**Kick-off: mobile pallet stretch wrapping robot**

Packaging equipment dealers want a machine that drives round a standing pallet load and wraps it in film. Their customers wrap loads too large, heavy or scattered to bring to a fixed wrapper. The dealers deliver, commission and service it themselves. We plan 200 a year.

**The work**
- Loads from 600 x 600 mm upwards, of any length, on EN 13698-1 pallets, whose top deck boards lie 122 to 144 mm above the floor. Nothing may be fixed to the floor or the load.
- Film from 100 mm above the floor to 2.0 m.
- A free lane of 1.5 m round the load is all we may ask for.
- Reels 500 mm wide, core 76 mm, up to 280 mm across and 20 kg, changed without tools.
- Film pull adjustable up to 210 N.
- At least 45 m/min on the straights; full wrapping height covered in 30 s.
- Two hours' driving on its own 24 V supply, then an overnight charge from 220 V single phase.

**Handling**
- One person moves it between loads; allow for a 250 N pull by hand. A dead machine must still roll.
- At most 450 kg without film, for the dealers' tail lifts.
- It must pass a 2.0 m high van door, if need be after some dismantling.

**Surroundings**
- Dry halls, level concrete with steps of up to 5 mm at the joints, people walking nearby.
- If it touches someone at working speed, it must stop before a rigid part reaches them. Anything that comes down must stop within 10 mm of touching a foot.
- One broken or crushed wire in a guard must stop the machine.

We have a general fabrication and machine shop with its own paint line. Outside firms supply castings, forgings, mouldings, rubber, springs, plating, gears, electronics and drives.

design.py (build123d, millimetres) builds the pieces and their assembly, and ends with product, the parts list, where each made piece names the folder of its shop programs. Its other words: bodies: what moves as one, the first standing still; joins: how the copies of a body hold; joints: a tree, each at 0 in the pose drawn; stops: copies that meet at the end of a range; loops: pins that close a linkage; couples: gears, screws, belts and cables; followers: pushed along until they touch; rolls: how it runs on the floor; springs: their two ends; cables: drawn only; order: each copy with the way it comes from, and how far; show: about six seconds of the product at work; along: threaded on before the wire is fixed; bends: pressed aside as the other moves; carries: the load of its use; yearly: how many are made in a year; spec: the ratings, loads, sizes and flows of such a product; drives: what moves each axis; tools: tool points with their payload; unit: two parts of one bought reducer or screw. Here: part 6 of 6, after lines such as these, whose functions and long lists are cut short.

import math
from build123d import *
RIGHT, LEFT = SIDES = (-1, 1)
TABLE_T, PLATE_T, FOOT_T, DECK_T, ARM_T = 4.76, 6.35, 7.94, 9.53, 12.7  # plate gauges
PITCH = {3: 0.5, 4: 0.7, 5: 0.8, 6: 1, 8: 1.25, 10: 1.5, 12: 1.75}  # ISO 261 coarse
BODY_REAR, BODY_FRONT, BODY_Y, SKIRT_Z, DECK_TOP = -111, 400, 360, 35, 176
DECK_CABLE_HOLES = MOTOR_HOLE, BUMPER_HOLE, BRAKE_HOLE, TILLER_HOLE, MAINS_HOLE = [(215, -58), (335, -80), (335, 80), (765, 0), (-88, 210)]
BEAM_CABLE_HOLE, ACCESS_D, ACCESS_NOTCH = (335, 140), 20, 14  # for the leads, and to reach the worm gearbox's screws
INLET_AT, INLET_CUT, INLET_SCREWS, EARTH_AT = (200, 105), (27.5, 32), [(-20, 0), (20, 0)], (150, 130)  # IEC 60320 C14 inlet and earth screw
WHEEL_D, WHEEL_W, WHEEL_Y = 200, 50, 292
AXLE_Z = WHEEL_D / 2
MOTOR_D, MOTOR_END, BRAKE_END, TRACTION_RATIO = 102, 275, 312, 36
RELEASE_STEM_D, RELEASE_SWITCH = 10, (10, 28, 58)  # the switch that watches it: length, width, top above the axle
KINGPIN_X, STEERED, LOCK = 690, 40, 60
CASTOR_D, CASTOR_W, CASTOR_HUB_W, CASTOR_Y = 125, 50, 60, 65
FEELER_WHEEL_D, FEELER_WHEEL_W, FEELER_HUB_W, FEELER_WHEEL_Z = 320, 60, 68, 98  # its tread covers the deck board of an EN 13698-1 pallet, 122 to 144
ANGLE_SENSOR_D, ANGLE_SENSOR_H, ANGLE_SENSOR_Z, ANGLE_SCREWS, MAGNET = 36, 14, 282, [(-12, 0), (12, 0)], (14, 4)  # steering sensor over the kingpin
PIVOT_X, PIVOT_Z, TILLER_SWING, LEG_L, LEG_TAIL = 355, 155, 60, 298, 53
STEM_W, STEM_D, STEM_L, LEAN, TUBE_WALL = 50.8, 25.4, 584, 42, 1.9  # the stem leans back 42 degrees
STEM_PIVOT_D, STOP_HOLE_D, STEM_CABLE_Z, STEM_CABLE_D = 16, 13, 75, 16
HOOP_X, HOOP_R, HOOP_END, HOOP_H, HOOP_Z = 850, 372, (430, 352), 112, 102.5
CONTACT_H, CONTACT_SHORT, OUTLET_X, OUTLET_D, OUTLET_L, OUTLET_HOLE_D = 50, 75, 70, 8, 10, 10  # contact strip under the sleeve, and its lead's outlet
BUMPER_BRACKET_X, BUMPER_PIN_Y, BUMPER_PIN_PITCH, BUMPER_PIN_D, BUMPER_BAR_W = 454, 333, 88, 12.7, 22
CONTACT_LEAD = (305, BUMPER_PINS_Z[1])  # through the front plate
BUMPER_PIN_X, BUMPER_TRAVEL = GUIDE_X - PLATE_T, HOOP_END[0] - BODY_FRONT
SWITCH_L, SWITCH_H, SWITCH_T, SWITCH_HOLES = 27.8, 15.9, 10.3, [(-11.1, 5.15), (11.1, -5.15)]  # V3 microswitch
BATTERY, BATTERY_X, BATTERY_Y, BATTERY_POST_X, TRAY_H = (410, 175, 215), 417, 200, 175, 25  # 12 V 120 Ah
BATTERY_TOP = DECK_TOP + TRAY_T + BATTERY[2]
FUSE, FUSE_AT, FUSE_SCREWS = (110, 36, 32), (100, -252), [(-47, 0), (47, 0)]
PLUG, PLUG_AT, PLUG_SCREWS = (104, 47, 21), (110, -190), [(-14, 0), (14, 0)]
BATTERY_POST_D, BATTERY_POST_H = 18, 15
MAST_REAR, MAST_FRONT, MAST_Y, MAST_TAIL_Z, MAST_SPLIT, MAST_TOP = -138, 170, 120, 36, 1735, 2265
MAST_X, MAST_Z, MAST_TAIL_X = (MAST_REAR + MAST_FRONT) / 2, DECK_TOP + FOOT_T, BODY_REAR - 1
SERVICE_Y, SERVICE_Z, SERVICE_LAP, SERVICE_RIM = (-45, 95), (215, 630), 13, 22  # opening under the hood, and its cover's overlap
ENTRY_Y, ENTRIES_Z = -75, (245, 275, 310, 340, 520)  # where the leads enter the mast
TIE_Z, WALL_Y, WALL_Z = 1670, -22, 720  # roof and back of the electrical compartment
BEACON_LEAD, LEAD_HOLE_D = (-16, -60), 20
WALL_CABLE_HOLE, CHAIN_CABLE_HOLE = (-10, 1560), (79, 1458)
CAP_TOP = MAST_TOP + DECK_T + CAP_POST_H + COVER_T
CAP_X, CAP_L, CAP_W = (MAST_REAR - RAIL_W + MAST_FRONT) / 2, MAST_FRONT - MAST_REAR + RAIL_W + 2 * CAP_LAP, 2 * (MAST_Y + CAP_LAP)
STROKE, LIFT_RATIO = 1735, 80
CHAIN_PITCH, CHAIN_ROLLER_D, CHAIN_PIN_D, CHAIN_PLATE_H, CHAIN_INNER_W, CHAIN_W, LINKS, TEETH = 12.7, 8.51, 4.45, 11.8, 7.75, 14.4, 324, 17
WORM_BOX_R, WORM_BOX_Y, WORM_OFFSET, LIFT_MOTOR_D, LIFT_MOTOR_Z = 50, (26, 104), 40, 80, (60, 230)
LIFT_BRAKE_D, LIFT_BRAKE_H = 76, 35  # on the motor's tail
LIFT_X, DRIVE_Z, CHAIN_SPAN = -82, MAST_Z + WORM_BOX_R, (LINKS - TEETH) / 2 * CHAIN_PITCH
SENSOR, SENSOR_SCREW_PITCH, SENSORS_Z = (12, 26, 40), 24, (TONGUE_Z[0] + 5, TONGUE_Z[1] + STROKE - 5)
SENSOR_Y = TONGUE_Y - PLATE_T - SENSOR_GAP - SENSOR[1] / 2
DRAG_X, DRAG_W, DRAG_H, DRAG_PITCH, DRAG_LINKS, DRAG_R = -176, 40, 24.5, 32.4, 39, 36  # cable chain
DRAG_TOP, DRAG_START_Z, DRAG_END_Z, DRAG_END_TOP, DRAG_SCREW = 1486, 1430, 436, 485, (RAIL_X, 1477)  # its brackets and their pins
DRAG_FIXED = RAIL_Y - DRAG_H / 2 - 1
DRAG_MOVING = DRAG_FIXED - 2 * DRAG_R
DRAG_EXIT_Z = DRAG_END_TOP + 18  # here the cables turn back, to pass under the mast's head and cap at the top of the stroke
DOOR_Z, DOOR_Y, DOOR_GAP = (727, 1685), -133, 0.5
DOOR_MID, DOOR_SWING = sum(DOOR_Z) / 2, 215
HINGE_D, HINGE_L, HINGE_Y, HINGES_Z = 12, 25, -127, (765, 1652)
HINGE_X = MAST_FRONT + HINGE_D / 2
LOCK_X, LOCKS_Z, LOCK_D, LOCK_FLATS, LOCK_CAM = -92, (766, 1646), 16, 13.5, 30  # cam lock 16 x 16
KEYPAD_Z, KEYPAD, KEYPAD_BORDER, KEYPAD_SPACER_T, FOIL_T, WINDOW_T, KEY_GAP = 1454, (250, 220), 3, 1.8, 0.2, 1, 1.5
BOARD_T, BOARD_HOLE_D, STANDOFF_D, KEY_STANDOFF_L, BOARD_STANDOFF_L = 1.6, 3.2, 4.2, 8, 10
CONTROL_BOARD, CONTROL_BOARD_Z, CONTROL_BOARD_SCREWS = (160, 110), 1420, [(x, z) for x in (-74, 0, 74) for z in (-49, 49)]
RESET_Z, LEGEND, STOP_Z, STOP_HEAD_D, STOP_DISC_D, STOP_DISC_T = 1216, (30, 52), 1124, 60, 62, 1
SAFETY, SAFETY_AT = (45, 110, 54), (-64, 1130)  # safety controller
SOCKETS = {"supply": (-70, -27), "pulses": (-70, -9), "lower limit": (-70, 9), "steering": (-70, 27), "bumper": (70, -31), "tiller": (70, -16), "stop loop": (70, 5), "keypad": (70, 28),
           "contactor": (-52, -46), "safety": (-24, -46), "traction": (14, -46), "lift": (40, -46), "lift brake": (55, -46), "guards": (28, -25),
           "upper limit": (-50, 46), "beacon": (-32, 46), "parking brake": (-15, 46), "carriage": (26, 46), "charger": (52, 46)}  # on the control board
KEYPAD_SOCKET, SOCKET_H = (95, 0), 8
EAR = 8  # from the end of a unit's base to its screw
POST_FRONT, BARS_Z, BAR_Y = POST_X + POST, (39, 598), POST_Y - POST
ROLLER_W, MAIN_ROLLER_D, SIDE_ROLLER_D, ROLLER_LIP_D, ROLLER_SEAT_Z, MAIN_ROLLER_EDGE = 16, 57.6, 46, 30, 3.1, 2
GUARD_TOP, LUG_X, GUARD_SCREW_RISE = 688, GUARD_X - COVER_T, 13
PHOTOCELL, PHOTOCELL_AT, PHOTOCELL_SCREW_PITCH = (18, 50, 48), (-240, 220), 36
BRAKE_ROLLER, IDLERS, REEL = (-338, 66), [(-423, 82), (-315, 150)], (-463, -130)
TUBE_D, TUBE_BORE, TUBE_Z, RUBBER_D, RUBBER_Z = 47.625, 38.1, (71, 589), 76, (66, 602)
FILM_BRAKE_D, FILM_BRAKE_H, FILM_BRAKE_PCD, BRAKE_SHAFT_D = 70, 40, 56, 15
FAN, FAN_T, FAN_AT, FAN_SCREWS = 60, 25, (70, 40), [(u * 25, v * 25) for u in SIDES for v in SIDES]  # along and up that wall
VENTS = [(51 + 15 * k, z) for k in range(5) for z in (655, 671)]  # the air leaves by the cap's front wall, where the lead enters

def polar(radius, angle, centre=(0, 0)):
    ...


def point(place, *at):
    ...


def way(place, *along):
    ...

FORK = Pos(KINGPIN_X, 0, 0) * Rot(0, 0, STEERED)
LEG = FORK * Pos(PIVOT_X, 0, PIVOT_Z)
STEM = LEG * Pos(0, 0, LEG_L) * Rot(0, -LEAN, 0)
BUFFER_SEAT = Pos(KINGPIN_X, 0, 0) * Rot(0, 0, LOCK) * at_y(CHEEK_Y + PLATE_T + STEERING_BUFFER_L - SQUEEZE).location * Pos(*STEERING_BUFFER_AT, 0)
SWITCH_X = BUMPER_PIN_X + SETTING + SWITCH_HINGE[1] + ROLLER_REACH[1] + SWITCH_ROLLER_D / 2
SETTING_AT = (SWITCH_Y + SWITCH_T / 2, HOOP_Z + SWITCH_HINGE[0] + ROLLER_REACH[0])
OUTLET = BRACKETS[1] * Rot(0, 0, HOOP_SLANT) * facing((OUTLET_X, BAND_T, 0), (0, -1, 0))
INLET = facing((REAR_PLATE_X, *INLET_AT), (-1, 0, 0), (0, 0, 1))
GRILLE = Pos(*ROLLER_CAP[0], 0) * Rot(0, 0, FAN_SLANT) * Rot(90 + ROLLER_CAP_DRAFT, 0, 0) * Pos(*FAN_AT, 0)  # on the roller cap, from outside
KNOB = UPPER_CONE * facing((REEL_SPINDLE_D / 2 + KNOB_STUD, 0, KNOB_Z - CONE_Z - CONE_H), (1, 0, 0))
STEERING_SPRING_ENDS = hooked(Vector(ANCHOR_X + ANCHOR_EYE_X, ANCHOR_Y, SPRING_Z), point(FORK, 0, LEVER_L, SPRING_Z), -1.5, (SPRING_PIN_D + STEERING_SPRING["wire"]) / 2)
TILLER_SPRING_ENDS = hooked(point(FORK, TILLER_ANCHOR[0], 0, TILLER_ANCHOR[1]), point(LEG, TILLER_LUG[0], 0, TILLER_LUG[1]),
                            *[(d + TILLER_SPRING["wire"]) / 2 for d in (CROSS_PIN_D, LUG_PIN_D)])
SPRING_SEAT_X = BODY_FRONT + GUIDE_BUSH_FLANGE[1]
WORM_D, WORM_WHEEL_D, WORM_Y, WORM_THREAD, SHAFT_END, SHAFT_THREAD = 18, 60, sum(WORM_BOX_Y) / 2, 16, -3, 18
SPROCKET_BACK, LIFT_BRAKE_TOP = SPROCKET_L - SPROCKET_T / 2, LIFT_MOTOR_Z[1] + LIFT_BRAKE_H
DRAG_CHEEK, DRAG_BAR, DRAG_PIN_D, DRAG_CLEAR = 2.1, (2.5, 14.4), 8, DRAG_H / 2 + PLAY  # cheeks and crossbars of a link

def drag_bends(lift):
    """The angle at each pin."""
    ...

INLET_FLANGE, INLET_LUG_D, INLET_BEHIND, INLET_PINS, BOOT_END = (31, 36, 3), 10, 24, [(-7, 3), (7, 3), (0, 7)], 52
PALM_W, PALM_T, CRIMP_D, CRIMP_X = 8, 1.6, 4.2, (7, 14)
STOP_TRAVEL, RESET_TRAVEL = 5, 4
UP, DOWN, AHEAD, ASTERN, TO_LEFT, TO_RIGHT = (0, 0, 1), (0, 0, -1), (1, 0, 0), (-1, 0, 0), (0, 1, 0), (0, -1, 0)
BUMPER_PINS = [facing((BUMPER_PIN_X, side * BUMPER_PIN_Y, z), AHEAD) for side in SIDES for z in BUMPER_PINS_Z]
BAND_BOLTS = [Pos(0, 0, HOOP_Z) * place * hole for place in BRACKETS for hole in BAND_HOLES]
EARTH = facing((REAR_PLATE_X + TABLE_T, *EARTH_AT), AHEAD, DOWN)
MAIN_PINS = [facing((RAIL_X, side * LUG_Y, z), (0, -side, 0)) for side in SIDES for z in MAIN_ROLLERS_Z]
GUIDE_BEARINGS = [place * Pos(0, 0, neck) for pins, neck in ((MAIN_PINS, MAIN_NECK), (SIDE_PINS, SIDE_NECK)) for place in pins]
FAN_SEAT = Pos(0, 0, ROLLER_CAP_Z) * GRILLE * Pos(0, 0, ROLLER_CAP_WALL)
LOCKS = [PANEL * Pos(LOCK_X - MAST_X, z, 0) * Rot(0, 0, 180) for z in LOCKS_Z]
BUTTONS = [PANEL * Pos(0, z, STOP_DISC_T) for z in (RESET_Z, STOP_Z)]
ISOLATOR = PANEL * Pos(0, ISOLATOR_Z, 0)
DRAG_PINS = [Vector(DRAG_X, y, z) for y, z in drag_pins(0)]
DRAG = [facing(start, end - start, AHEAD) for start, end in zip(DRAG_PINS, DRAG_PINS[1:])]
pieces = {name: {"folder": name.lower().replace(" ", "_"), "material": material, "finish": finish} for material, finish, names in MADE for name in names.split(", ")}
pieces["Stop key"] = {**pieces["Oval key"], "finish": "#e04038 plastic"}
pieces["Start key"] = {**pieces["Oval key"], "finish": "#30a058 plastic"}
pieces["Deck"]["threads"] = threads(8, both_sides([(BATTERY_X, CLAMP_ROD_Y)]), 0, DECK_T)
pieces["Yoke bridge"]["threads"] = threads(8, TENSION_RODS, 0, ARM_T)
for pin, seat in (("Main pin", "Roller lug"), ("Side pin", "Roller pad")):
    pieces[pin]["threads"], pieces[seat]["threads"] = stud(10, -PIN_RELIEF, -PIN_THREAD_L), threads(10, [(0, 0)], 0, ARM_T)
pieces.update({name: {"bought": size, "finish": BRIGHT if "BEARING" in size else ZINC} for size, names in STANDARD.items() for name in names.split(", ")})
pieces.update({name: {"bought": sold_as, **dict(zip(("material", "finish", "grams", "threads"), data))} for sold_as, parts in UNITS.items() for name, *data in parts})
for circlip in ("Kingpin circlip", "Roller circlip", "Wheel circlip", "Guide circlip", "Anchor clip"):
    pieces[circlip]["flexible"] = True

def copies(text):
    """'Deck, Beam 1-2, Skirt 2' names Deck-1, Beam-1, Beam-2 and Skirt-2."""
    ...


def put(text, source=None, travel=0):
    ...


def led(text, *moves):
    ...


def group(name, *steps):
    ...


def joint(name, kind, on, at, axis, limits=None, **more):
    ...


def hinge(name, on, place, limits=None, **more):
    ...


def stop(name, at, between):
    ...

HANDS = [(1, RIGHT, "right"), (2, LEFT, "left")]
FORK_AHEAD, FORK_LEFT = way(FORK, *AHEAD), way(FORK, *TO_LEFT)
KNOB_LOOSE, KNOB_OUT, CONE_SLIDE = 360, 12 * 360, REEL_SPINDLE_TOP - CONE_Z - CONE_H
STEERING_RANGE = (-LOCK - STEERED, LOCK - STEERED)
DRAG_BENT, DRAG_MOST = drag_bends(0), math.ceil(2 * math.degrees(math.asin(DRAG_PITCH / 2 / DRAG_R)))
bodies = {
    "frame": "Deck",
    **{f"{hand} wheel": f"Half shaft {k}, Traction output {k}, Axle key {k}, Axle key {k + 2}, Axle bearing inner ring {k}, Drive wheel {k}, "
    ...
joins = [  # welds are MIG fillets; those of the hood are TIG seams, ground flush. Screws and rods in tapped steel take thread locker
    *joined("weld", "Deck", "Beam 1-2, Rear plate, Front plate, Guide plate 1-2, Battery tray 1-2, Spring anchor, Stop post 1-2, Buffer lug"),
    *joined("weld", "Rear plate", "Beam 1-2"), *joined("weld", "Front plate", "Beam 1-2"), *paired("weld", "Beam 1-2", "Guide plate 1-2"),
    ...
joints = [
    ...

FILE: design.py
    joint("cone knob", "screw", "upper cone", KNOB.position, way(KNOB, *UP), (0, KNOB_OUT), pitch=PITCH[5], comes_out=True),
    hinge("door", "frame", Pos(HINGE_X, HINGE_Y, DOOR_MID), (0, DOOR_SWING), after={"lower lock": -90, "upper lock": 90}, lifts_off=True),
    hinge("lower lock", "door", LOCKS[0], (-90, 0), holds_by=copies("Lock plug 1, Lock barrel 1")),
    hinge("upper lock", "door", LOCKS[1], (0, 90), holds_by=copies("Lock plug 2, Lock barrel 2")),
    joint("reset button", "slide", "door", BUTTONS[0].position, TO_LEFT, (0, RESET_TRAVEL)),
    joint("stop button", "slide", "door", BUTTONS[1].position, TO_LEFT, (0, STOP_TRAVEL)),
    hinge("isolator", "door", ISOLATOR, (0, 90), holds_by=copies("Isolator knob, Isolator body")),
]

order = [
    put("Deck"), put("Rear plate, Front plate", DOWN, 140), put("Beam 1-2", DOWN, 140), put("Guide plate 1-2", DOWN, 140), put("Battery tray 1-2, Spring anchor, Stop post 1-2", UP, 140),
    put("Buffer lug", DOWN, 140), put("Steering buffer", way(BUFFER_SEAT, *UP), 30),
    put("Stop sleeve 1-2", DOWN, 140), put("Deck grommet 1-5", UP, 140), put("Guide bush 1-4", AHEAD, 15), put("Guide bush 5-8, Front grommet", AHEAD, 15),
    put("Earth terminal", AHEAD, 20), put("Earth screw", AHEAD, 20), put("Mains inlet", ASTERN, 40), put("Inlet screw 1-2", ASTERN, 20), put("Inlet boot", AHEAD, 40),
    put("Traction gearbox, Traction motor, Traction rotor, Parking brake, Release lever, Release switch, Traction output 1-2", DOWN, 200), put("Gearbox screw 1-4", UP, 140),
    *[step for k, side, hand in HANDS for step in (
        group(f"{hand} shaft", put(f"Half shaft {k}"), put(f"Axle key {k}", AHEAD, 20)), put(f"@{hand} shaft", (0, side, 0), 360),
        put(f"Axle housing {k}, Axle bearing inner ring {k}, Axle bearing outer ring {k}", (0, side, 0), 110), put(f"Axle housing screw {4 * k - 3}-{4 * k}", (0, side, 0), 110),
        led(f"Axle key {k + 2}", (15, 0, 0), (0, side * 70, 0)), put(f"Drive wheel {k}, Drive tyre {k}", (0, side, 0), 70), put(f"End washer {k}", (0, side, 0), 30),
        put(f"Lock washer {k}", (0, side, 0), 30), put(f"End bolt {k}", (0, side, 0), 40), put(f"Plate grommet {k}", (0, side, 0), 110))],
    put("Steering housing", UP, 160), put("Steering housing screw 1-4", UP, 150),
    group("fork", put("Kingpin"), put("Fork cheek 1", -FORK_LEFT, 40), put("Fork tie, Slotted tie", FORK_LEFT, 70), put("Fork cheek 2", FORK_LEFT, 40),
          put("Cross pin 1", FORK_LEFT, 80), put("Feeler strut", UP, 170), put("Front axle", FORK_LEFT, 170), put("Axle set screw", -FORK_AHEAD, 30),
          *[step for k, side, _ in HANDS for step in (put(f"Front wheel {k}, Front tyre {k}", FORK_LEFT * side, 70), put(f"Wheel circlip {k}", FORK_LEFT * side, 10))],
          put("Thrust bearing race, Thrust bearing balls, Thrust bearing washer", UP, 170)),
    # The fork goes into the empty housing. With the kingpin's foot on the press table, a sleeve then drives each bearing home by both its rings
    put("@fork", DOWN, 280), put("Kingpin bearing inner ring 1, Kingpin bearing outer ring 1", UP, 150), put("Bearing spacer", UP, 140),
    put("Kingpin bearing inner ring 2, Kingpin bearing outer ring 2", UP, 90), put("Kingpin circlip", UP, 80),
    put("Steering lever", UP, 70), put("End washer 3", UP, 60), put("Lock washer 3", UP, 60), put("End bolt 3", UP, 70), put("Steering magnet, Spring pin", UP, 70),
    put("Steering spring", UP, 60),
    group("steering sensor", put("Sensor stand"), put("Steering sensor", DOWN, 130), put("Steering sensor screw 1-2", UP, 20)),
    put("@steering sensor", UP, 150), put("Stand screw 1-2", UP, 150),
    group("bumper", put("Bumper hoop"), put("Bumper bracket 1-2", UP, 120),
          *[step for k, place in enumerate(BAND_BOLTS, 1) for step in (put(f"Band screw {k}", way(place, *DOWN), 20), put(f"Band nut {k}", way(place, *UP), 20))],
          {**put("Contact strip"), "in_place": "wound"}, {**put("Bumper sleeve"), "along": "Bumper hoop-1"}, put("Bumper pin 1-4", ASTERN, 30),
          put("Bumper screw 1-4", AHEAD, 20), put("Bumper spring 1-4", ASTERN, 220)),
    put("@bumper", AHEAD, 700),
    *[step for k, side, _ in HANDS for step in (
        put(f"Switch spacer {k}", (0, side, 0), 130), led(f"Bumper switch {k}, Bumper switch lever {k}", (14, 0, 0), (0, side * 130, 0)),
        put(f"Switch screw {2 * k - 1}-{2 * k}", (0, side, 0), 130), put(f"Trip bar {k}", (0, side, 0), 130), led(f"Trip bar screw {2 * k - 1}-{2 * k}", (-25, 0, 0), (0, side * 60, 0)),
        led(f"Setting screw {k}", (-25, 0, 0), (0, side * 120, 0)), led(f"Setting nut {k}", (-15, 0, 0), (0, side * 120, 0)))],
    group("feeler", put("Feeler arm"), put("Feeler spindle", UP, 20), put("Set collar 1", UP, 200), put("Collar screw 1", FORK_AHEAD, 20), put("Feeler wheel, Feeler tyre", UP, 180),
          put("Set collar 2", UP, 110), put("Collar screw 2", FORK_AHEAD, 170)),
    put("@feeler", DOWN, 240), put("Feeler bolt 1-4, Strut washer", DOWN, 40), put("Strut bolt", DOWN, 40),
    put("Right wheel cover, Left wheel cover, Skirt 1-2", UP, 280), put("Cover screw 1-8", UP, 150), put("Hood pad 1-4", UP, 150),

    group("left mast", put("Left lower mast"), put("Service nut 3-4", ASTERN, 10), put("Splice plate 2", TO_RIGHT, 130)),
    group("lift drive", put("Worm gearbox, Worm wheel, Lift motor, Lift rotor, Lift brake, Pulse sensor"), put("Sprocket key", AHEAD, 90), put("Drive sprocket", TO_RIGHT, 40),
          put("Sprocket washer", TO_RIGHT, 20), put("Sprocket bolt", TO_RIGHT, 30)),
    group("lower mast", put("Right lower mast"), put("Service nut 1-2", ASTERN, 10), put("Mast foot", TO_LEFT, 170), put("Mounting wall", TO_LEFT, 200), put("Tie plate", TO_LEFT, 290),
          put("Splice plate 1", UP, 100), put("@left mast", TO_LEFT, 180), put("Right lower rail, Left lower rail", ASTERN, 70), put("Buffer plate", ASTERN, 70), put("Hinge pin 1-2", AHEAD, 30),
          led("@lift drive", (0, 0, 35), (0, -22, 0), (330, 0, 0)), put("Worm gearbox screw 1-4", DOWN, 170),
          put("Limit sensor 1", AHEAD, 320), put("Sensor screw 1-2", ASTERN, 80), led("Lift buffer 1", (0, 0, 15), (-60, 0, 0)),
          put("Grommet 1", UP, 130), put("Grommet 2", ASTERN, 80), put("Entry grommet 1-5", AHEAD, 20), put("Wall grommet", TO_RIGHT, 130),
          put("Contactor, Traction driver, Lift driver, Fused terminals, Safety controller, Board post 1-6", TO_RIGHT, 150), put("Wall screw 1-10", TO_RIGHT, 150),
          put("Control board", TO_RIGHT, 140), put("Board screw 1-6", TO_RIGHT, 140)),
    put("@lower mast", UP, 300), put("Mast bolt 1-6", UP, 1620), put("Mast nut 1-6", DOWN, 170),

    *[group(f"guide roller {k}", put(f"{kind} roller {(k - 1) % 4 + 1}"), put(f"Guide bearing inner ring {k}, Guide bearing outer ring {k}", way(place, *UP), 20),
            put(f"Roller circlip {k}", way(place, *UP), 12))
      for k, (place, kind) in enumerate(zip(GUIDE_BEARINGS, 4 * ["Main"] + 4 * ["Side"]), 1)],
    *[group(f"main guide {k}", put(f"Main pin {k}"), put(f"@guide roller {k}", way(place, *UP), 25), put(f"Guide circlip {k}", way(place, *UP), 12)) for k, place in enumerate(MAIN_PINS, 1)],
    # A side pin is tightened with a socket before its roller goes on
    *[group(f"side guide {k}", put(f"Roller pad {k}"), put(f"Side pin {k}", AHEAD, 20), put(f"@guide roller {k + 4}", AHEAD, 25), put(f"Guide circlip {k + 4}", AHEAD, 12))
      for k in range(1, 5)],
    group("hanger", put("Hanger"), put("Tongue", AHEAD, 20), put("Anchor bridge", TO_LEFT, 20), put("Anchor cheek", TO_LEFT, 20)),
    group("eye guard", put("Left guard"), put("Photocell bracket", UP, 10), put("Bracket screw 1-2", UP, 20), led("Bracket nut 1-2", (0, 0, -12), (0, -50, 0)),
          put("Photocell", TO_LEFT, 70), put("Photocell screw 1-2", UP, 20)),
    group("brake roller", put("Roller tube"), put("Drive plug", UP, 20), put("Roller cover", UP, 550), put("Roller bearing inner ring, Roller bearing outer ring", DOWN, 25)),
    *[group(f"idler {k - 1}", put(f"Roller tube {k}"), put(f"Roller bearing inner ring {k}, Roller bearing outer ring {k}", DOWN, 20),
            put(f"Roller bearing inner ring {k + 2}, Roller bearing outer ring {k + 2}", UP, 20)) for k in (2, 3)],
    group("roller head", put("Head plate"), put("Film brake, Film brake rotor, Brake cooler", UP, 45), put("Film brake screw 1-4", DOWN, 50), put("Brake key", AHEAD, 80),
          put("Upper stub 1-2", DOWN, 45), put("Upper stub bolt 1-2", UP, 80)),
    group("roller cap", put("Roller cap"), put("Brake fan", way(GRILLE, 0, -1, 0), 85), put("Fan screw 1-4", way(GRILLE, *DOWN), 40), put("Fan nut 1-4", way(GRILLE, *UP), 12),
          put("Cap boss 1-2", DOWN, 85)),
    group("carriage", put("Lower bar"), put("Nut bar", TO_RIGHT, 130), put("Carriage post 1", TO_RIGHT, 20), put("Upper bar", UP, 100), put("Carriage post 2", TO_LEFT, 20),
          put("Foot plate, Ledge", ASTERN, 260), put("Spindle pad", DOWN, 40), put("Roller lug 1-4, Crush tube", AHEAD, 80),
          *[led(f"@main guide {k}", way(place, 0, 0, 15), (120, 0, 0)) for k, place in enumerate(MAIN_PINS, 1)],
          *[put(f"@side guide {k}", AHEAD, 80) for k in range(1, 5)], put("Pad washer 1-8", AHEAD, 80), put("Pad screw 1-8", AHEAD, 80),
          put("@hanger", AHEAD, 90), put("Hanger bolt", ASTERN, 320), put("Hanger screw 1-2", AHEAD, 130),
          led("Right guard", (0, 0, 8), (0, -60, 0)), led("@eye guard", (0, 0, 8), (0, 60, 0)), put("Guard screw 1-4", AHEAD, 60),
          put("Lower stub 1-3, Reel spindle", UP, 650), put("Lower stub bolt 1-3, Spindle bolt", DOWN, 70), put("Safety edge", DOWN, 70),
          put("@brake roller", UP, 650), put("@idler 1", UP, 650), put("@idler 2", UP, 650), put("@roller head", UP, 130), put("Head plate screw 1-2", UP, 100),
          put("@roller cap", UP, 100), led("Roller cap screw 1-2", (0, 0, -25), (0, 0, -100)),
          put("Drag washer", UP, 650), put("Lower cone", UP, 650), put("Upper cone", UP, 650), put("Star knob, Knob stud", way(KNOB, *UP), 100)),
    put("@carriage", UP, 1780),

    group("tensioner", put("Yoke bridge"), put("Yoke cheek 1", TO_RIGHT, 20), put("Yoke cheek 2", TO_LEFT, 20), put("Tension rod 1-2", UP, 20), put("Counter nut 1-2", UP, 40),
          put("Idler sprocket, Idler ring", DOWN, 60), put("Idler bolt", TO_RIGHT, 55), put("Idler nut", TO_LEFT, 30)),
    group("upper mast", put("Right upper mast"), put("Left upper mast", TO_LEFT, 30), put("Upper rail 1-2", ASTERN, 70), put("Mast head", UP, 20),
          put("Limit sensor 2", DOWN, 520), put("Sensor screw 3-4", ASTERN, 80), put("Lift buffer 2", DOWN, 560), put("Plate grommet 3, Cap post 1-4", UP, 30)),
    put("@upper mast", UP, 70), put("Splice screw 1-4", TO_RIGHT, 30), put("Splice screw 5-8", TO_LEFT, 30),
    led("@tensioner", (0, 0, -30), (115, 20, 0), (0, 0, 200)), put("Tension nut 1-2", UP, 40),
    {**put("Lift chain"), "in_place": "wound"}, led("Anchor link", (0, 36, 0), (0, 0, 150), (330, 0, 0)),
    led("Slip plate", (0, -8, 0), (330, 0, 0)), led("Anchor clip", (0, -8, 0), (330, 0, 0)),
    # The cable chain is bought assembled and hung in as one length
    *[{"put": [copy], "in_place": "threaded"} for copy in copies(f"Fixed chain end, Cable chain link 1-{DRAG_LINKS}, Moving chain end")],
    put("Fixed end screw", TO_LEFT, 40), put("Fixed end nut", TO_RIGHT, 15), led("Moving end screw", (0, 40, 0), (0, 0, 300), (-100, 0, 0)),
    group("cap", put("Mast cap"), put("Cap grommet", DOWN, 45), put("Beacon base, Beacon lens", UP, 20), put("Beacon screw 1-2", DOWN, 50)),
    put("@cap", UP, 50), put("Cap screw 1-4", UP, 110),

    group("door", put("Door"), put("Hinge sleeve 1-2", AHEAD, 20), put("Keypad post 1-8", TO_RIGHT, 15), put("Keypad spacer", TO_RIGHT, 10), put("Keypad foil", TO_RIGHT, 10),
          put("Display window, Oval key 1-12, Stop key, Start key, Small key 1-4, Arrow key 1-4", TO_RIGHT, 10), put("Keypad board", TO_LEFT, 20), put("Keypad screw 1-8", TO_LEFT, 20),
          put("Legend holder, Legend insert", TO_RIGHT, 10), put("Stop disc", TO_RIGHT, 10),
          *[step for name in ("Reset", "Stop") for step in (put(f"{name} barrel, {name} button", TO_RIGHT, 30), put(f"{name} nut", TO_LEFT, 60), put(f"{name} contacts", TO_LEFT, 60))],
          put("Isolator body", TO_LEFT, 60), put("Isolator plate", TO_RIGHT, 20), put("Isolator screw 1-4", TO_RIGHT, 60), put("Isolator knob", TO_RIGHT, 60),
          *[step for k in (1, 2) for step in (put(f"Lock barrel {k}, Lock plug {k}", TO_RIGHT, 60), put(f"Lock nut {k}", TO_LEFT, 60))]),
    {**led("@door", (0, 0, 22), (0, -100, 0)), "turn": {"at": [HINGE_X, HINGE_Y, DOOR_MID], "axis": list(UP), "angle": 90}},
    *[led(f"Lock cam {k}", (0, 10, 0), (0, 15, SERVICE_Z[1] - 60 - z), (0, 70, 0), (320, 0, 0)) for k, z in enumerate(LOCKS_Z, 1)],
    led("Service cover", (5, 0, 0), (0, 0, 130), (100, 0, 0)), put("Service screw 1-4", AHEAD, 15),

    put("Charger, Main fuse, Battery plug, Battery 1-2, Clamp rod 1-2", UP, 300), put("Deck screw 1-6, Plug screw 1-2", UP, 300), put("Battery clamp", UP, 60), put("Clamp nut 1-2", UP, 60),
    put("Terminal boot 1-4", UP, 60),
    group("hood", put("Hood top"), put("Right hood side", TO_RIGHT, 80), put("Left hood side", TO_LEFT, 80), put("Hood handle 1", TO_RIGHT, 30), put("Hood handle 2", TO_LEFT, 30),
          put("Tiller pad", (1, 0, 1), 150), {**put("Rubbing strip"), "in_place": "wound"}),
    led("@hood", (0, 0, 170), (170, 0, 0), (0, 0, 1700)),
    group("tiller", put("Tiller leg"), put("Pivot tube, Cross pin 2", FORK_LEFT, 80), put("Tiller lug 1-2", -FORK_AHEAD, 20), put("Lug pin", FORK_LEFT, 50),
          put("Tiller stem", way(STEM, *UP), 20), put("Tiller head", -FORK_AHEAD, 20), put("Head lid", UP, 10),
          *[put(f"Grip tube {k}", FORK_LEFT * side, 20) for k, side, _ in HANDS],
          *[step for k, side, _ in HANDS for step in (put(f"Grip {k}", FORK_LEFT * side, 120), put(f"Pivot bush {k}", FORK_LEFT * side, 150))],
          put("Stem grommet", -FORK_AHEAD, 20), put("Twin button", UP, 40), put("Twin button nut", DOWN, 110), put("Head floor", DOWN, 30),
          put("Head screw 1-2", -FORK_LEFT, 130), put("Head screw 3-4", FORK_LEFT, 130)),
    led("@tiller", (0, 0, -18), FORK_AHEAD * 40, (0, 0, 110), FORK_AHEAD * 700), put("Pivot pin", -FORK_LEFT, 90), put("Pivot clip", -FORK_AHEAD, 20),
    led("Tiller spring", (0, 0, 45), -FORK_LEFT * 80),
]


def lead(d, finish, *corners):
    """A cable along straight runs with round bends. A body's name among the corners says on which body those after it lie."""
    body, route = "frame", []
    for corner in corners:
        if isinstance(corner, str):
            body = corner
        else:
            route.append((body, Vector(corner)))
    ways = [(b - a).normalized() for (_, a), (_, b) in zip(route, route[1:])]
    through = [(*route[0], ways[0])]
    for (body, at), before, after in zip(route[1:], ways, ways[1:]):
        tangent = BEND_DIAMETERS * d * math.tan(math.radians(before.get_angle(after) / 2))
        through += [(body, at - before * tangent, before), (body, at + after * tangent, after)] if tangent > 0.01 else [(body, at, after)]
    through.append((*route[-1], ways[-1]))
    return {"d": d, "finish": finish, "through": [[body, list(at), list(heading)] for body, at, heading in through]}


def socket(name, layer, z=None):
    """From a plug on the control board out to a layer in front of it, and along that layer to z."""
    x, at = MAST_X + SOCKETS[name][0], CONTROL_BOARD_Z + SOCKETS[name][1]
    return [(x, WALL_Y - TABLE_T - BOARD_STANDOFF_L - BOARD_T - SOCKET_H, at), (x, layer, at)] + ([(x, layer, z)] if z else [])


def to_carriage(lane, *corners):
    """One of three cables side by side from the control board through the cable chain."""
    aside, (hole_x, hole_z) = 4.5 * lane, WALL_CABLE_HOLE
    x, y, z = DRAG_X - 8.5 + aside, DRAG_FIXED + aside, CHAIN_CABLE_HOLE[1]
    cable = lead(4, SIGNAL, *[Vector(at) + (aside, 0, 0) for at in socket("carriage", -72 + aside, 1500)], (hole_x + aside, -72 + aside, hole_z), (hole_x + aside, y, hole_z),
                 (-90, y, z), (x, y, z), (x, DRAG_FIXED, DRAG_START_Z))
    cable["through"] += [[f"link {k}", list(point(place, x - DRAG_X, 0, DRAG_PITCH / 2)), list(way(place, *UP))] for k, place in enumerate(DRAG, 1)]
    cable["through"] += lead(4, SIGNAL, "lift", (x, DRAG_MOVING, DRAG_END_Z + DRAG_CLEAR), (x, DRAG_MOVING, DRAG_EXIT_Z + aside), *corners)["through"]
    return cable


def to_switch(side, x):
    """Along the outside of a beam to the top terminal of a bumper switch."""
    (lane, top), y = CONTACT_LEAD, side * SETTING_AT[0]
    return [(x, side * lane, top), (SWITCH_X + 2, side * lane, top), (SWITCH_X + 2, y, top), (SWITCH_X + 2, y, HOOP_Z + SWITCH_L / 2 + 8)]


def from_switch(side, x):
    """From a bumper switch's side terminal back through its beam."""
    y, z = side * SETTING_AT[0], HOOP_Z - 9
    return [(SWITCH_X + 15, y, z), (310, y, z), (x, side * 300, z), (x, side * 300, BEAM_CABLE_HOLE[1])]


# Mains, 220 V: C14 inlet with a 5 A fuse > charger. Its earth goes to a screw of its own on the chassis, on a bare spot.
# Supply: two batteries in series, 24 V 120 Ah > 60 A fuse > 120 A plug > isolator > fused terminals. The charger (20 A) feeds the batteries through its own 25 A fuse.
# Control rail, 24 V, always live behind the isolator: terminals > 5 A fuse > control board, which makes 5 V 0.5 A for itself, the keypad board and the sensors.
#   On the control board the 5 V leads (pulse sensor, steering sensor, keypad) have JST PH plugs and all others JST XH, so neither fits the other's sockets.
# Drive rail, 24 V 39 A, 72 A peak: terminals > contactor > back to the terminals' 40 A and 15 A fuses.
#   40 A fuse > traction driver (60 A peak, set to 52) > 6 mm2 > traction motor (26 A); 15 A fuse > lift driver (20 A peak) > 2.5 mm2 > lift motor (11 A).
# Safety: the stop button, the bumper (a switch and a chain of the contact strip in each channel) and the cushion have two normally closed channels each.
#   Each of their contacts has 2.2 kOhm in series: built into strip and cushion, and in the lead's end at the switches and the stop button.
#   The charger's interlock and the brake's release switch lie in series on an input of their own: nothing starts on charge or with the parking brake lifted off.
#   The safety controller alone powers the contactor's coil (0.3 A), the parking brake (0.8 A), the lift brake (0.5 A) and the drivers' enables for ahead and down.
#   Any open input, or a guard's loop whose resistance falls, drops them all within 20 ms. They stay off until the reset button is pressed and let go, and the contactor's mirror contact shows it open.
#   To get free of an open guard, it gives back the contactor and one brake, but no enable, while a button is held:
#   astern for the bumper, to creep back, and reset for the cushion, to raise the carriage. It never does so for the stop button.
# Outputs of the control board: the low sides of those three coils, film brake (0.5 A, through the cable chain), beacon (0.2 A), speed and direction to each driver.
# Inputs: pulse sensor, two limit sensors, steering sensor, twin button (through the tiller), reset button,
#   and the film brake's thermal switch, which ends the cycle with a fault on the display. The brake's fan runs whenever the isolator is on.
#   From steering angle and speed the controller counts the laps, and it slows the machine in turns (see the drives).
#   Past 48 degrees the feeler has missed or lost the load: the cycle stops, or does not start.
# A lead is drawn as one cord for all its cores, without its plugs and the cable ties that relieve it at each grommet
BEND_DIAMETERS, PLUS, MINUS, SIGNAL, UNIT_Y = 3.2, "red rubber", "black rubber", "grey rubber", -47
POST_TOP, REAR_POST, FRONT_POST, PLUG_Z = BATTERY_TOP + BATTERY_POST_H, BATTERY_X - BATTERY_POST_X, BATTERY_X + BATTERY_POST_X, DECK_TOP + PLUG[2] / 2
MINUS_Z, PLUS_Z, MOTOR_Z, SIGNAL_Z, TOP_ENTRY_Z = ENTRIES_Z
(PLUG_IN, PLUG_OUT), (PLUS_Y, MINUS_Y) = [[middle + side * reach for side in SIDES] for middle, reach in zip(PLUG_AT, (PLUG[0] / 2, 11))]
BEAM_X, BEAM_Z = BEAM_CABLE_HOLE
STEERING_LEAD_Z, PULSE_LEAD_Z = ANGLE_SENSOR_Z + ANGLE_SENSOR_H / 2, DRIVE_Z + LIFT_BRAKE_TOP + 9
LIFT_BRAKE_LEAD_Z, SAFETY_TOP = DRIVE_Z + LIFT_BRAKE_TOP - LIFT_BRAKE_H / 2, SAFETY_AT[1] + SAFETY[1] / 2 - 2 * EAR
RELEASE_LEAD = (MOTOR_END + 1 + RELEASE_SWITCH[0] / 2, RELEASE_SWITCH[1] / 2, AXLE_Z + RELEASE_SWITCH[2] - 6)

cables = [
    lead(6.5, MINUS, point(INLET, 0, 0, -BOOT_END), (-32, *INLET_AT), (-32, INLET_AT[0], 148), (*MAINS_HOLE, 148), (*MAINS_HOLE, 205), (-49.5, MAINS_HOLE[1], 205)),
    lead(2.5, "#8cb428 rubber", point(INLET, 8, 0, -BOOT_END), (-44, INLET_AT[0], 113), (-44, EARTH_AT[0], 90), point(EARTH, 40, 0, CRIMP_D / 2), point(EARTH, CRIMP_X[1], 0, CRIMP_D / 2)),
    lead(8, MINUS, (FRONT_POST, -BATTERY_Y, POST_TOP), (FRONT_POST, -BATTERY_Y, 445), (FRONT_POST, BATTERY_Y, 445), (FRONT_POST, BATTERY_Y, POST_TOP)),
    lead(8, PLUS, (REAR_POST, -BATTERY_Y, POST_TOP), (REAR_POST, -BATTERY_Y, 445), (185, FUSE_AT[1], 445), (185, FUSE_AT[1], 195), (139, FUSE_AT[1], 195)),
    lead(8, PLUS, (61, FUSE_AT[1], 195), (25, FUSE_AT[1], 195), (25, PLUS_Y, PLUG_Z), (PLUG_IN, PLUS_Y, PLUG_Z)),
    lead(8, MINUS, (REAR_POST, BATTERY_Y, POST_TOP), (REAR_POST, BATTERY_Y, 470), (REAR_POST, MINUS_Y, 470), (188, MINUS_Y, 470), (188, MINUS_Y, 310), (25, MINUS_Y, 310),
         (25, MINUS_Y, PLUG_Z), (PLUG_IN, MINUS_Y, PLUG_Z)),
    lead(8, MINUS, (PLUG_OUT, MINUS_Y, PLUG_Z), (198, MINUS_Y, PLUG_Z), (198, MINUS_Y, MINUS_Z), (198, ENTRY_Y, MINUS_Z), (25, ENTRY_Y, MINUS_Z), (40, UNIT_Y, 700), (40, UNIT_Y, 786)),
    lead(8, PLUS, (PLUG_OUT, PLUS_Y, PLUG_Z), (198, PLUS_Y, PLUG_Z), (198, PLUS_Y, PLUS_Z), (198, ENTRY_Y, PLUS_Z), (65, ENTRY_Y, PLUS_Z), (65, -68, 660), (150, -62, 780),
         "door", (110, -105, 895), (50, -105, 895)),  # plug to isolator
    lead(8, PLUS, "door", (50, -105, 920), (110, -105, 920), "frame", (150, -84, 1100), (120, -76, 1300), (-105, -76, 1300), (-105, UNIT_Y, 1100), (-105, UNIT_Y, 800),
         (-69, UNIT_Y, 800)),  # isolator to terminals
    lead(8, PLUS, (-63, UNIT_Y, 814), (-63, UNIT_Y, 958)),  # terminals to contactor
    lead(8, PLUS, (-38, UNIT_Y, 958), (-38, UNIT_Y, 814)),  # contactor to the drivers' fuses
    lead(5, MINUS, (139.5, 200, 200), (175, 200, 200), (175, BATTERY_Y, POST_TOP - 7), (REAR_POST - 9, BATTERY_Y, POST_TOP - 7)),
    lead(5, PLUS, (139.5, 240, 200), (200, 240, 200), (200, 240, 380), (200, -225, 380), (200, -225, 280), (70, FUSE_AT[1], 280), (70, FUSE_AT[1], DECK_TOP + FUSE[2])),
    lead(11, MINUS, (60, UNIT_Y, 814), (60, UNIT_Y, 971)),
    lead(7, MINUS, (101, -52, 800), (135, -50, 800), (158, -48, 900), (158, -48, 1205), (130, -48, 1205)),
    lead(11, MINUS, (118, -40, 971), (118, -40, 480), (118, ENTRY_Y, 380), (118, ENTRY_Y, MOTOR_Z), (MOTOR_HOLE[0], ENTRY_Y, MOTOR_Z), (*MOTOR_HOLE, 215), (*MOTOR_HOLE, AXLE_Z + 22)),
    lead(4, MINUS, *socket("parking brake", -66, 865), (3, -111, 780), (3, -111, 660), (150, -111, TOP_ENTRY_Z - 2), (150, ENTRY_Y - 3, TOP_ENTRY_Z - 2), (222, ENTRY_Y - 3, TOP_ENTRY_Z - 2),
         (222, BRAKE_HOLE[1], 440), (222, BRAKE_HOLE[1], 205), (BEAM_X - 4, BRAKE_HOLE[1], 205), (BEAM_X - 4, BRAKE_HOLE[1], AXLE_Z), (BEAM_X - 4, 25, AXLE_Z), (BRAKE_END, 25, AXLE_Z)),
    lead(7, MINUS, (130, -36, 1175), (155, -36, 1175), (155, -36, 600), (100, WORM_Y, 440), (LIFT_X + WORM_OFFSET + LIFT_MOTOR_D / 2, WORM_Y, 440)),
    lead(4, SIGNAL, *socket("supply", -86, 920), (-51, UNIT_Y, 860), (-51, UNIT_Y, 814)),  # control rail
    lead(4, SIGNAL, *socket("contactor", -60, 1022)), lead(4, SIGNAL, *socket("traction", -60, 1069)), lead(4, SIGNAL, *socket("lift", -60, 1224)),
    lead(5, SIGNAL, *socket("guards", -74, 1335), (-56, -74, 1335), (-56, -54, 1290), (-56, -54, SAFETY_TOP)),
    lead(5, SIGNAL, *socket("safety", -64, 1345), (-20, -45, 1290), (-72, -45, 1240), (-72, -45, SAFETY_TOP)),
    lead(3, SIGNAL, RELEASE_LEAD, (RELEASE_LEAD[0], 52, RELEASE_LEAD[2]), (326, 52, 140), (326, 14, 122), (BRAKE_END, 14, 122)),
    lead(4, MINUS, *socket("lift brake", -92, 700), (88, -60, 660), (88, WORM_Y, 550), (88, WORM_Y, LIFT_BRAKE_LEAD_Z), (LIFT_X + WORM_OFFSET + LIFT_BRAKE_D / 2, WORM_Y, LIFT_BRAKE_LEAD_Z)),
    lead(4, SIGNAL, *socket("pulses", -92, 640), (40, WORM_Y, 560), (40, WORM_Y, PULSE_LEAD_Z), (LIFT_X + WORM_OFFSET + 48, WORM_Y, PULSE_LEAD_Z)),
    lead(4, SIGNAL, *socket("lower limit", -98, 600), (-129, SENSOR_Y, 450), (-129, SENSOR_Y, SENSORS_Z[0] + SENSOR[2] / 2)),
    lead(4, SIGNAL, *socket("upper limit", -60, 1590), (-20, -60, 1645), (-20, -60, 1760), (-129, SENSOR_Y, 2000), (-129, SENSOR_Y, SENSORS_Z[1] - SENSOR[2] / 2)),
    lead(4, SIGNAL, *socket("beacon", -60, 1500), (-26, -60, 1540), (-26, -60, 1585), (BEACON_LEAD[0] + 3, -60, 1640), (*BEACON_LEAD, MAST_TOP + 22), (CAP_X, 0, MAST_TOP + 22), (CAP_X, 0, CAP_TOP + 20)),
    lead(4, SIGNAL, *socket("bumper", -86, 480), (145, -86, 420), (145, ENTRY_Y - 3, SIGNAL_Z - 2), (260, ENTRY_Y - 3, SIGNAL_Z - 2), (280, BUMPER_HOLE[1], 205),
         (BEAM_X - 4, BUMPER_HOLE[1], 205), (BEAM_X - 4, BUMPER_HOLE[1], BEAM_Z), (BEAM_X - 4, -CONTACT_LEAD[0], BEAM_Z), *to_switch(RIGHT, 300)),
    lead(4, SIGNAL, *from_switch(RIGHT, BEAM_X + 4), *from_switch(LEFT, BEAM_X + 4)[::-1]),
    lead(4, SIGNAL, *to_switch(LEFT, 415)[::-1], "bumper", (445, 270, 125), (490, 270, HOOP_Z), *[point(Pos(0, 0, HOOP_Z) * OUTLET, 0, 0, z) for z in (60, OUTLET_L)]),
    lead(4, SIGNAL, *socket("charger", -84, 640), (100, ENTRY_Y + 3, TOP_ENTRY_Z - 2), (190, ENTRY_Y + 3, TOP_ENTRY_Z - 2), (190, 180, 440), (190, 180, 195), (139.5, 180, 195)),
    lead(4, SIGNAL, *socket("steering", -104, 640), (130, -104, TOP_ENTRY_Z + 3), (130, ENTRY_Y, TOP_ENTRY_Z + 3), (270, ENTRY_Y, TOP_ENTRY_Z + 3), (330, -45, STEERING_LEAD_Z),
         (610, -45, STEERING_LEAD_Z), (645, 0, STEERING_LEAD_Z), (KINGPIN_X - ANGLE_SENSOR_D / 2, 0, STEERING_LEAD_Z)),
    lead(4, SIGNAL, *socket("tiller", -92, 490), (152, -92, 425), (152, ENTRY_Y + 3, SIGNAL_Z + 2), (300, ENTRY_Y + 3, SIGNAL_Z + 2), (360, ENTRY_Y + 3, 210), (740, ENTRY_Y + 3, 210),
         (*TILLER_HOLE, 210), (*TILLER_HOLE, 154), (815, -55, 154),
         "steering", *[point(FORK, *at) for at in ((160, -60, 154), (195, -21, 154), (305, -21, 156), (335, -21, 178))],
         "tiller", *[point(LEG, *at) for at in ((-20, -21, 40), (-48, 0, 50), (-48, 0, STEM_CABLE_Z), (0, 0, STEM_CABLE_Z))], STEM.position, point(STEM, 0, 0, STEM_L + 50)),
    lead(4, SIGNAL, *socket("stop loop", -98), (140, -98, 1400), (155, -70, 1340), "door", (70, -112, 1300), (120, -104, RESET_Z - 40), (MAST_X + 15, -100, STOP_Z + 10)),
    lead(4, SIGNAL, "door", (MAST_X, -100, STOP_Z + 20), (MAST_X, -100, RESET_Z - 20)),
    lead(4, SIGNAL, *socket("keypad", -70, 1560), (150, -70, 1600), "door", (MAST_X + KEYPAD_SOCKET[0], -100, 1540), (MAST_X + KEYPAD_SOCKET[0], -100, KEYPAD_Z),
         (MAST_X + KEYPAD_SOCKET[0], DOOR_Y + KEY_STANDOFF_L + BOARD_T + SOCKET_H, KEYPAD_Z)),
    to_carriage(0, (-213, 0, DRAG_EXIT_Z), (-213, 0, VENTS[2][1]), (-240, *VENTS[2]), (-280, *VENTS[2]), (BRAKE_ROLLER[0] + FILM_BRAKE_D / 2, BRAKE_ROLLER[1], 645)),
    *[lead(1.6, colour, "lift", *[(*polar(radius, 60, BRAKE_ROLLER), 640 + rise) for radius in (FILM_BRAKE_D / 2, FILM_BRAKE_D)],
           *[point(FAN_SEAT, u, -8 + rise, 15) for u in (FAN - 10, FAN / 2)]) for colour, rise in ((PLUS, 0), (MINUS, 2))],  # the fan's two wires
    to_carriage(1, (-243, 25, DRAG_EXIT_Z + 5), (-243, 100, 590), (-275, 112, 590), (-275, 195, 590), (*PHOTOCELL_AT, 605), (*PHOTOCELL_AT, GUARD_TOP - PHOTOCELL[2])),
    to_carriage(-1, (-214, -2, DRAG_EXIT_Z - 5), (-214, -2, BARS_Z[0])),
]


def rolled(length, diameters):
    return {name: round(math.degrees(2 * length / d)) for name, d in diameters.items()}


def driven(length):
    """The turns of the wheels over this way along the load."""
    return rolled(length, {"right wheel": WHEEL_D, "right front wheel": CASTOR_D, "left front wheel": CASTOR_D, "feeler wheel": -FEELER_WHEEL_D})


def paid_out(length):
    return rolled(length, {"brake roller": RUBBER_D, "idler 1": -TUBE_D, "idler 2": -TUBE_D, "reel": -250})


def wrapping(start, length, seconds):
    """The carriage goes up and down while the robot drives on. Each step rolls the cable chain's loop on by half a link."""
    heights = [round(k * DRAG_PITCH, 1) for k in range(math.ceil(STROKE / DRAG_PITCH))] + [STROKE]
    heights += heights[-2::-1]
    bends = {height: [round(now - drawn, 2) + 0.0 for now, drawn in zip(drag_bends(height), DRAG_BENT)] for height in set(heights)}
    for k, (before, height) in enumerate(zip(heights, heights[1:]), 1):
        links = {f"link {n}": now for n, (was, now) in enumerate(zip(bends[before], bends[height]), 1) if now != was}
        gone = length * k / (len(heights) - 1)
        guides = rolled(height, {f"main roller {k}": way_round * MAIN_ROLLER_D for k, way_round in enumerate((1, -1, -1, 1), 1)})
        yield {"move": {"lift": height, **links, **guides, **driven(start + gone), **paid_out(gone)}, "seconds": round(seconds / (len(heights) - 1), 3), "steady": True}


TRACTION_MOTOR, LIFT_MOTOR = copies("Traction motor, Traction rotor"), copies("Lift motor, Lift rotor")
product = {
    "name": "Self-propelled pallet stretch wrapper",
    "yearly": 200,
    "pieces": pieces,
    "bodies": {name: copies(text) for name, text in bodies.items()},
    "joins": joins,
    "joints": joints,
    "stops": [
        stop("steering", STEERING_RANGE[0], "Fork cheek 1, Stop sleeve 1"), stop("steering", STEERING_RANGE[1], "Fork cheek 2, Stop sleeve 2"),
        stop("tiller", 0, "Cross pin 2, Fork cheek 1"), stop("tiller", TILLER_SWING, "Cross pin 2, Fork cheek 1"),
        stop("bumper", 0, "Trip bar, Guide plate"), stop("bumper", BUMPER_TRAVEL, "Bumper hoop, Front plate"),
        stop("lift", 0, "Tongue, Lift buffer 1"), stop("lift", STROKE, "Tongue, Lift buffer 2"), stop("upper cone", 0, "Upper cone, Lower cone"),
        stop("door", DOOR_SWING, "Door, Hinge pin"),
    ],
    "loops": [{"between": [f"link {DRAG_LINKS}", "lift"], "at": list(DRAG_PINS[-1]), "axis": list(ASTERN)}],
    "couples": [
        {"follows": "traction rotor", "drive": "right wheel", "ratio": TRACTION_RATIO, "between": copies("Traction rotor, Traction output 1"), "unit": True},
        {"follows": "left wheel", "drive": "traction rotor", "ratio": 1 / TRACTION_RATIO, "between": copies("Traction output 2, Traction rotor"), "unit": True},
        {"follows": "drive sprocket", "drive": "lift", "ratio": 360 / (TEETH * CHAIN_PITCH), "between": copies("Drive sprocket, Anchor link"), "belt": "Lift chain-1"},
        {"follows": "idler sprocket", "drive": "drive sprocket", "between": copies("Idler sprocket, Drive sprocket"), "belt": "Lift chain-1"},
        {"follows": "lift rotor", "drive": "drive sprocket", "ratio": LIFT_RATIO, "between": copies("Lift rotor, Worm wheel"), "unit": True},
    ],
    "bends": [copies("Steering buffer, Fork cheek 2")],
    "followers": [{"joint": f"{hand} switch", "between": copies(f"Bumper switch lever {k}, Setting screw {k}"), "toward": 1} for k, _, hand in HANDS],
    "springs": [
        {"copy": "Steering spring-1", "from": ["frame", list(STEERING_SPRING_ENDS[0])], "to": ["steering", list(STEERING_SPRING_ENDS[1])]},
        {"copy": "Tiller spring-1", "from": ["steering", list(TILLER_SPRING_ENDS[0])], "to": ["tiller", list(TILLER_SPRING_ENDS[1])]},
        *[{"copy": f"Bumper spring-{k}", "from": ["frame", [SPRING_SEAT_X, *list(place.position)[1:]]], "to": ["bumper", [BUMPER_BRACKET_X, *list(place.position)[1:]]]}
          for k, place in enumerate(BUMPER_PINS, 1)],
    ],
    "rolls": {"along": list(AHEAD), "driven_by": "right wheel", "wheels": [[f"{hand} wheel", f"Drive tyre-{k}"] for k, _, hand in HANDS]},
    "drives": [
        # The 4 N m brake gives 3.3 m/s2 at 370 kg and 2.7 at 450, near the tyres' grip, after 40 ms. The bumper slides 30 and its spring band then bends, until a leg meets fork or tiller:
        # that takes 164 mm of travel straight ahead, 134 at 19 degrees of steering, 82 at 36 and 57 at 44.
        # The controller allows 45 m/min times the square of the angle's cosine (45, 40, 29, 23), which at 450 kg stops in 134, 110, 64 and 43.
        # Only the maker's service setting for a fenced lane frees the full 52 m/min, and it then holds the side acceleration to 1.5 m/s2; the machine would tip at 3.4
        {"joint": "right wheel", "by": TRACTION_MOTOR, "rated": 49, "peak": 97, "speed": 500, "brake": True},
        # 200 W through a 45% worm, on the sprocket's radius. The worm locks itself. From full speed the carriage stops 7 mm after the cushion touches:
        # 2 to trip it, 3.3 in the 40 ms of controller and brake, 1.7 of braking. The lowest 150 mm are run at 23 mm/s, which leaves 3
        {"joint": "lift", "by": LIFT_MOTOR, "rated": 1100, "peak": 2000, "speed": 81, "brake": True},
    ],
    "tools": [{"on": "Lower cone-1", "at": [*REEL, sum(TUBE_Z) / 2], "payload_kg": 20}],
    "carries": [{"on": ["Lower cone-1"], "newtons": 200}],
    "cables": cables,
    "order": order,
    "show": [
        {"move": {"tiller": TILLER_SWING}, "seconds": 0.6},
        {"move": {"steering": -STEERED}, "seconds": 0.6},
        {"move": {"tiller": 0, **driven(350)}, "seconds": 0.8},
        *wrapping(350, 1300, 4.4),
    ],
    "spec": {"grams": 370000, "volts": 24, "watts": 750,
             "work": [{"drive": "lift", "by": "motor", "out": "lift", "travel": STROKE, "newtons": 200, "rated": 1100}],
             "loads": [{"joint": "tiller", "newtons": 250},  # a hand on the tiller; the film's pull at the brake's full torque
                       {"on": "Roller tube-3", "newtons": 210, "way": list(TO_LEFT), "at": [*IDLERS[1], sum(TUBE_Z) / 2]}]},
}
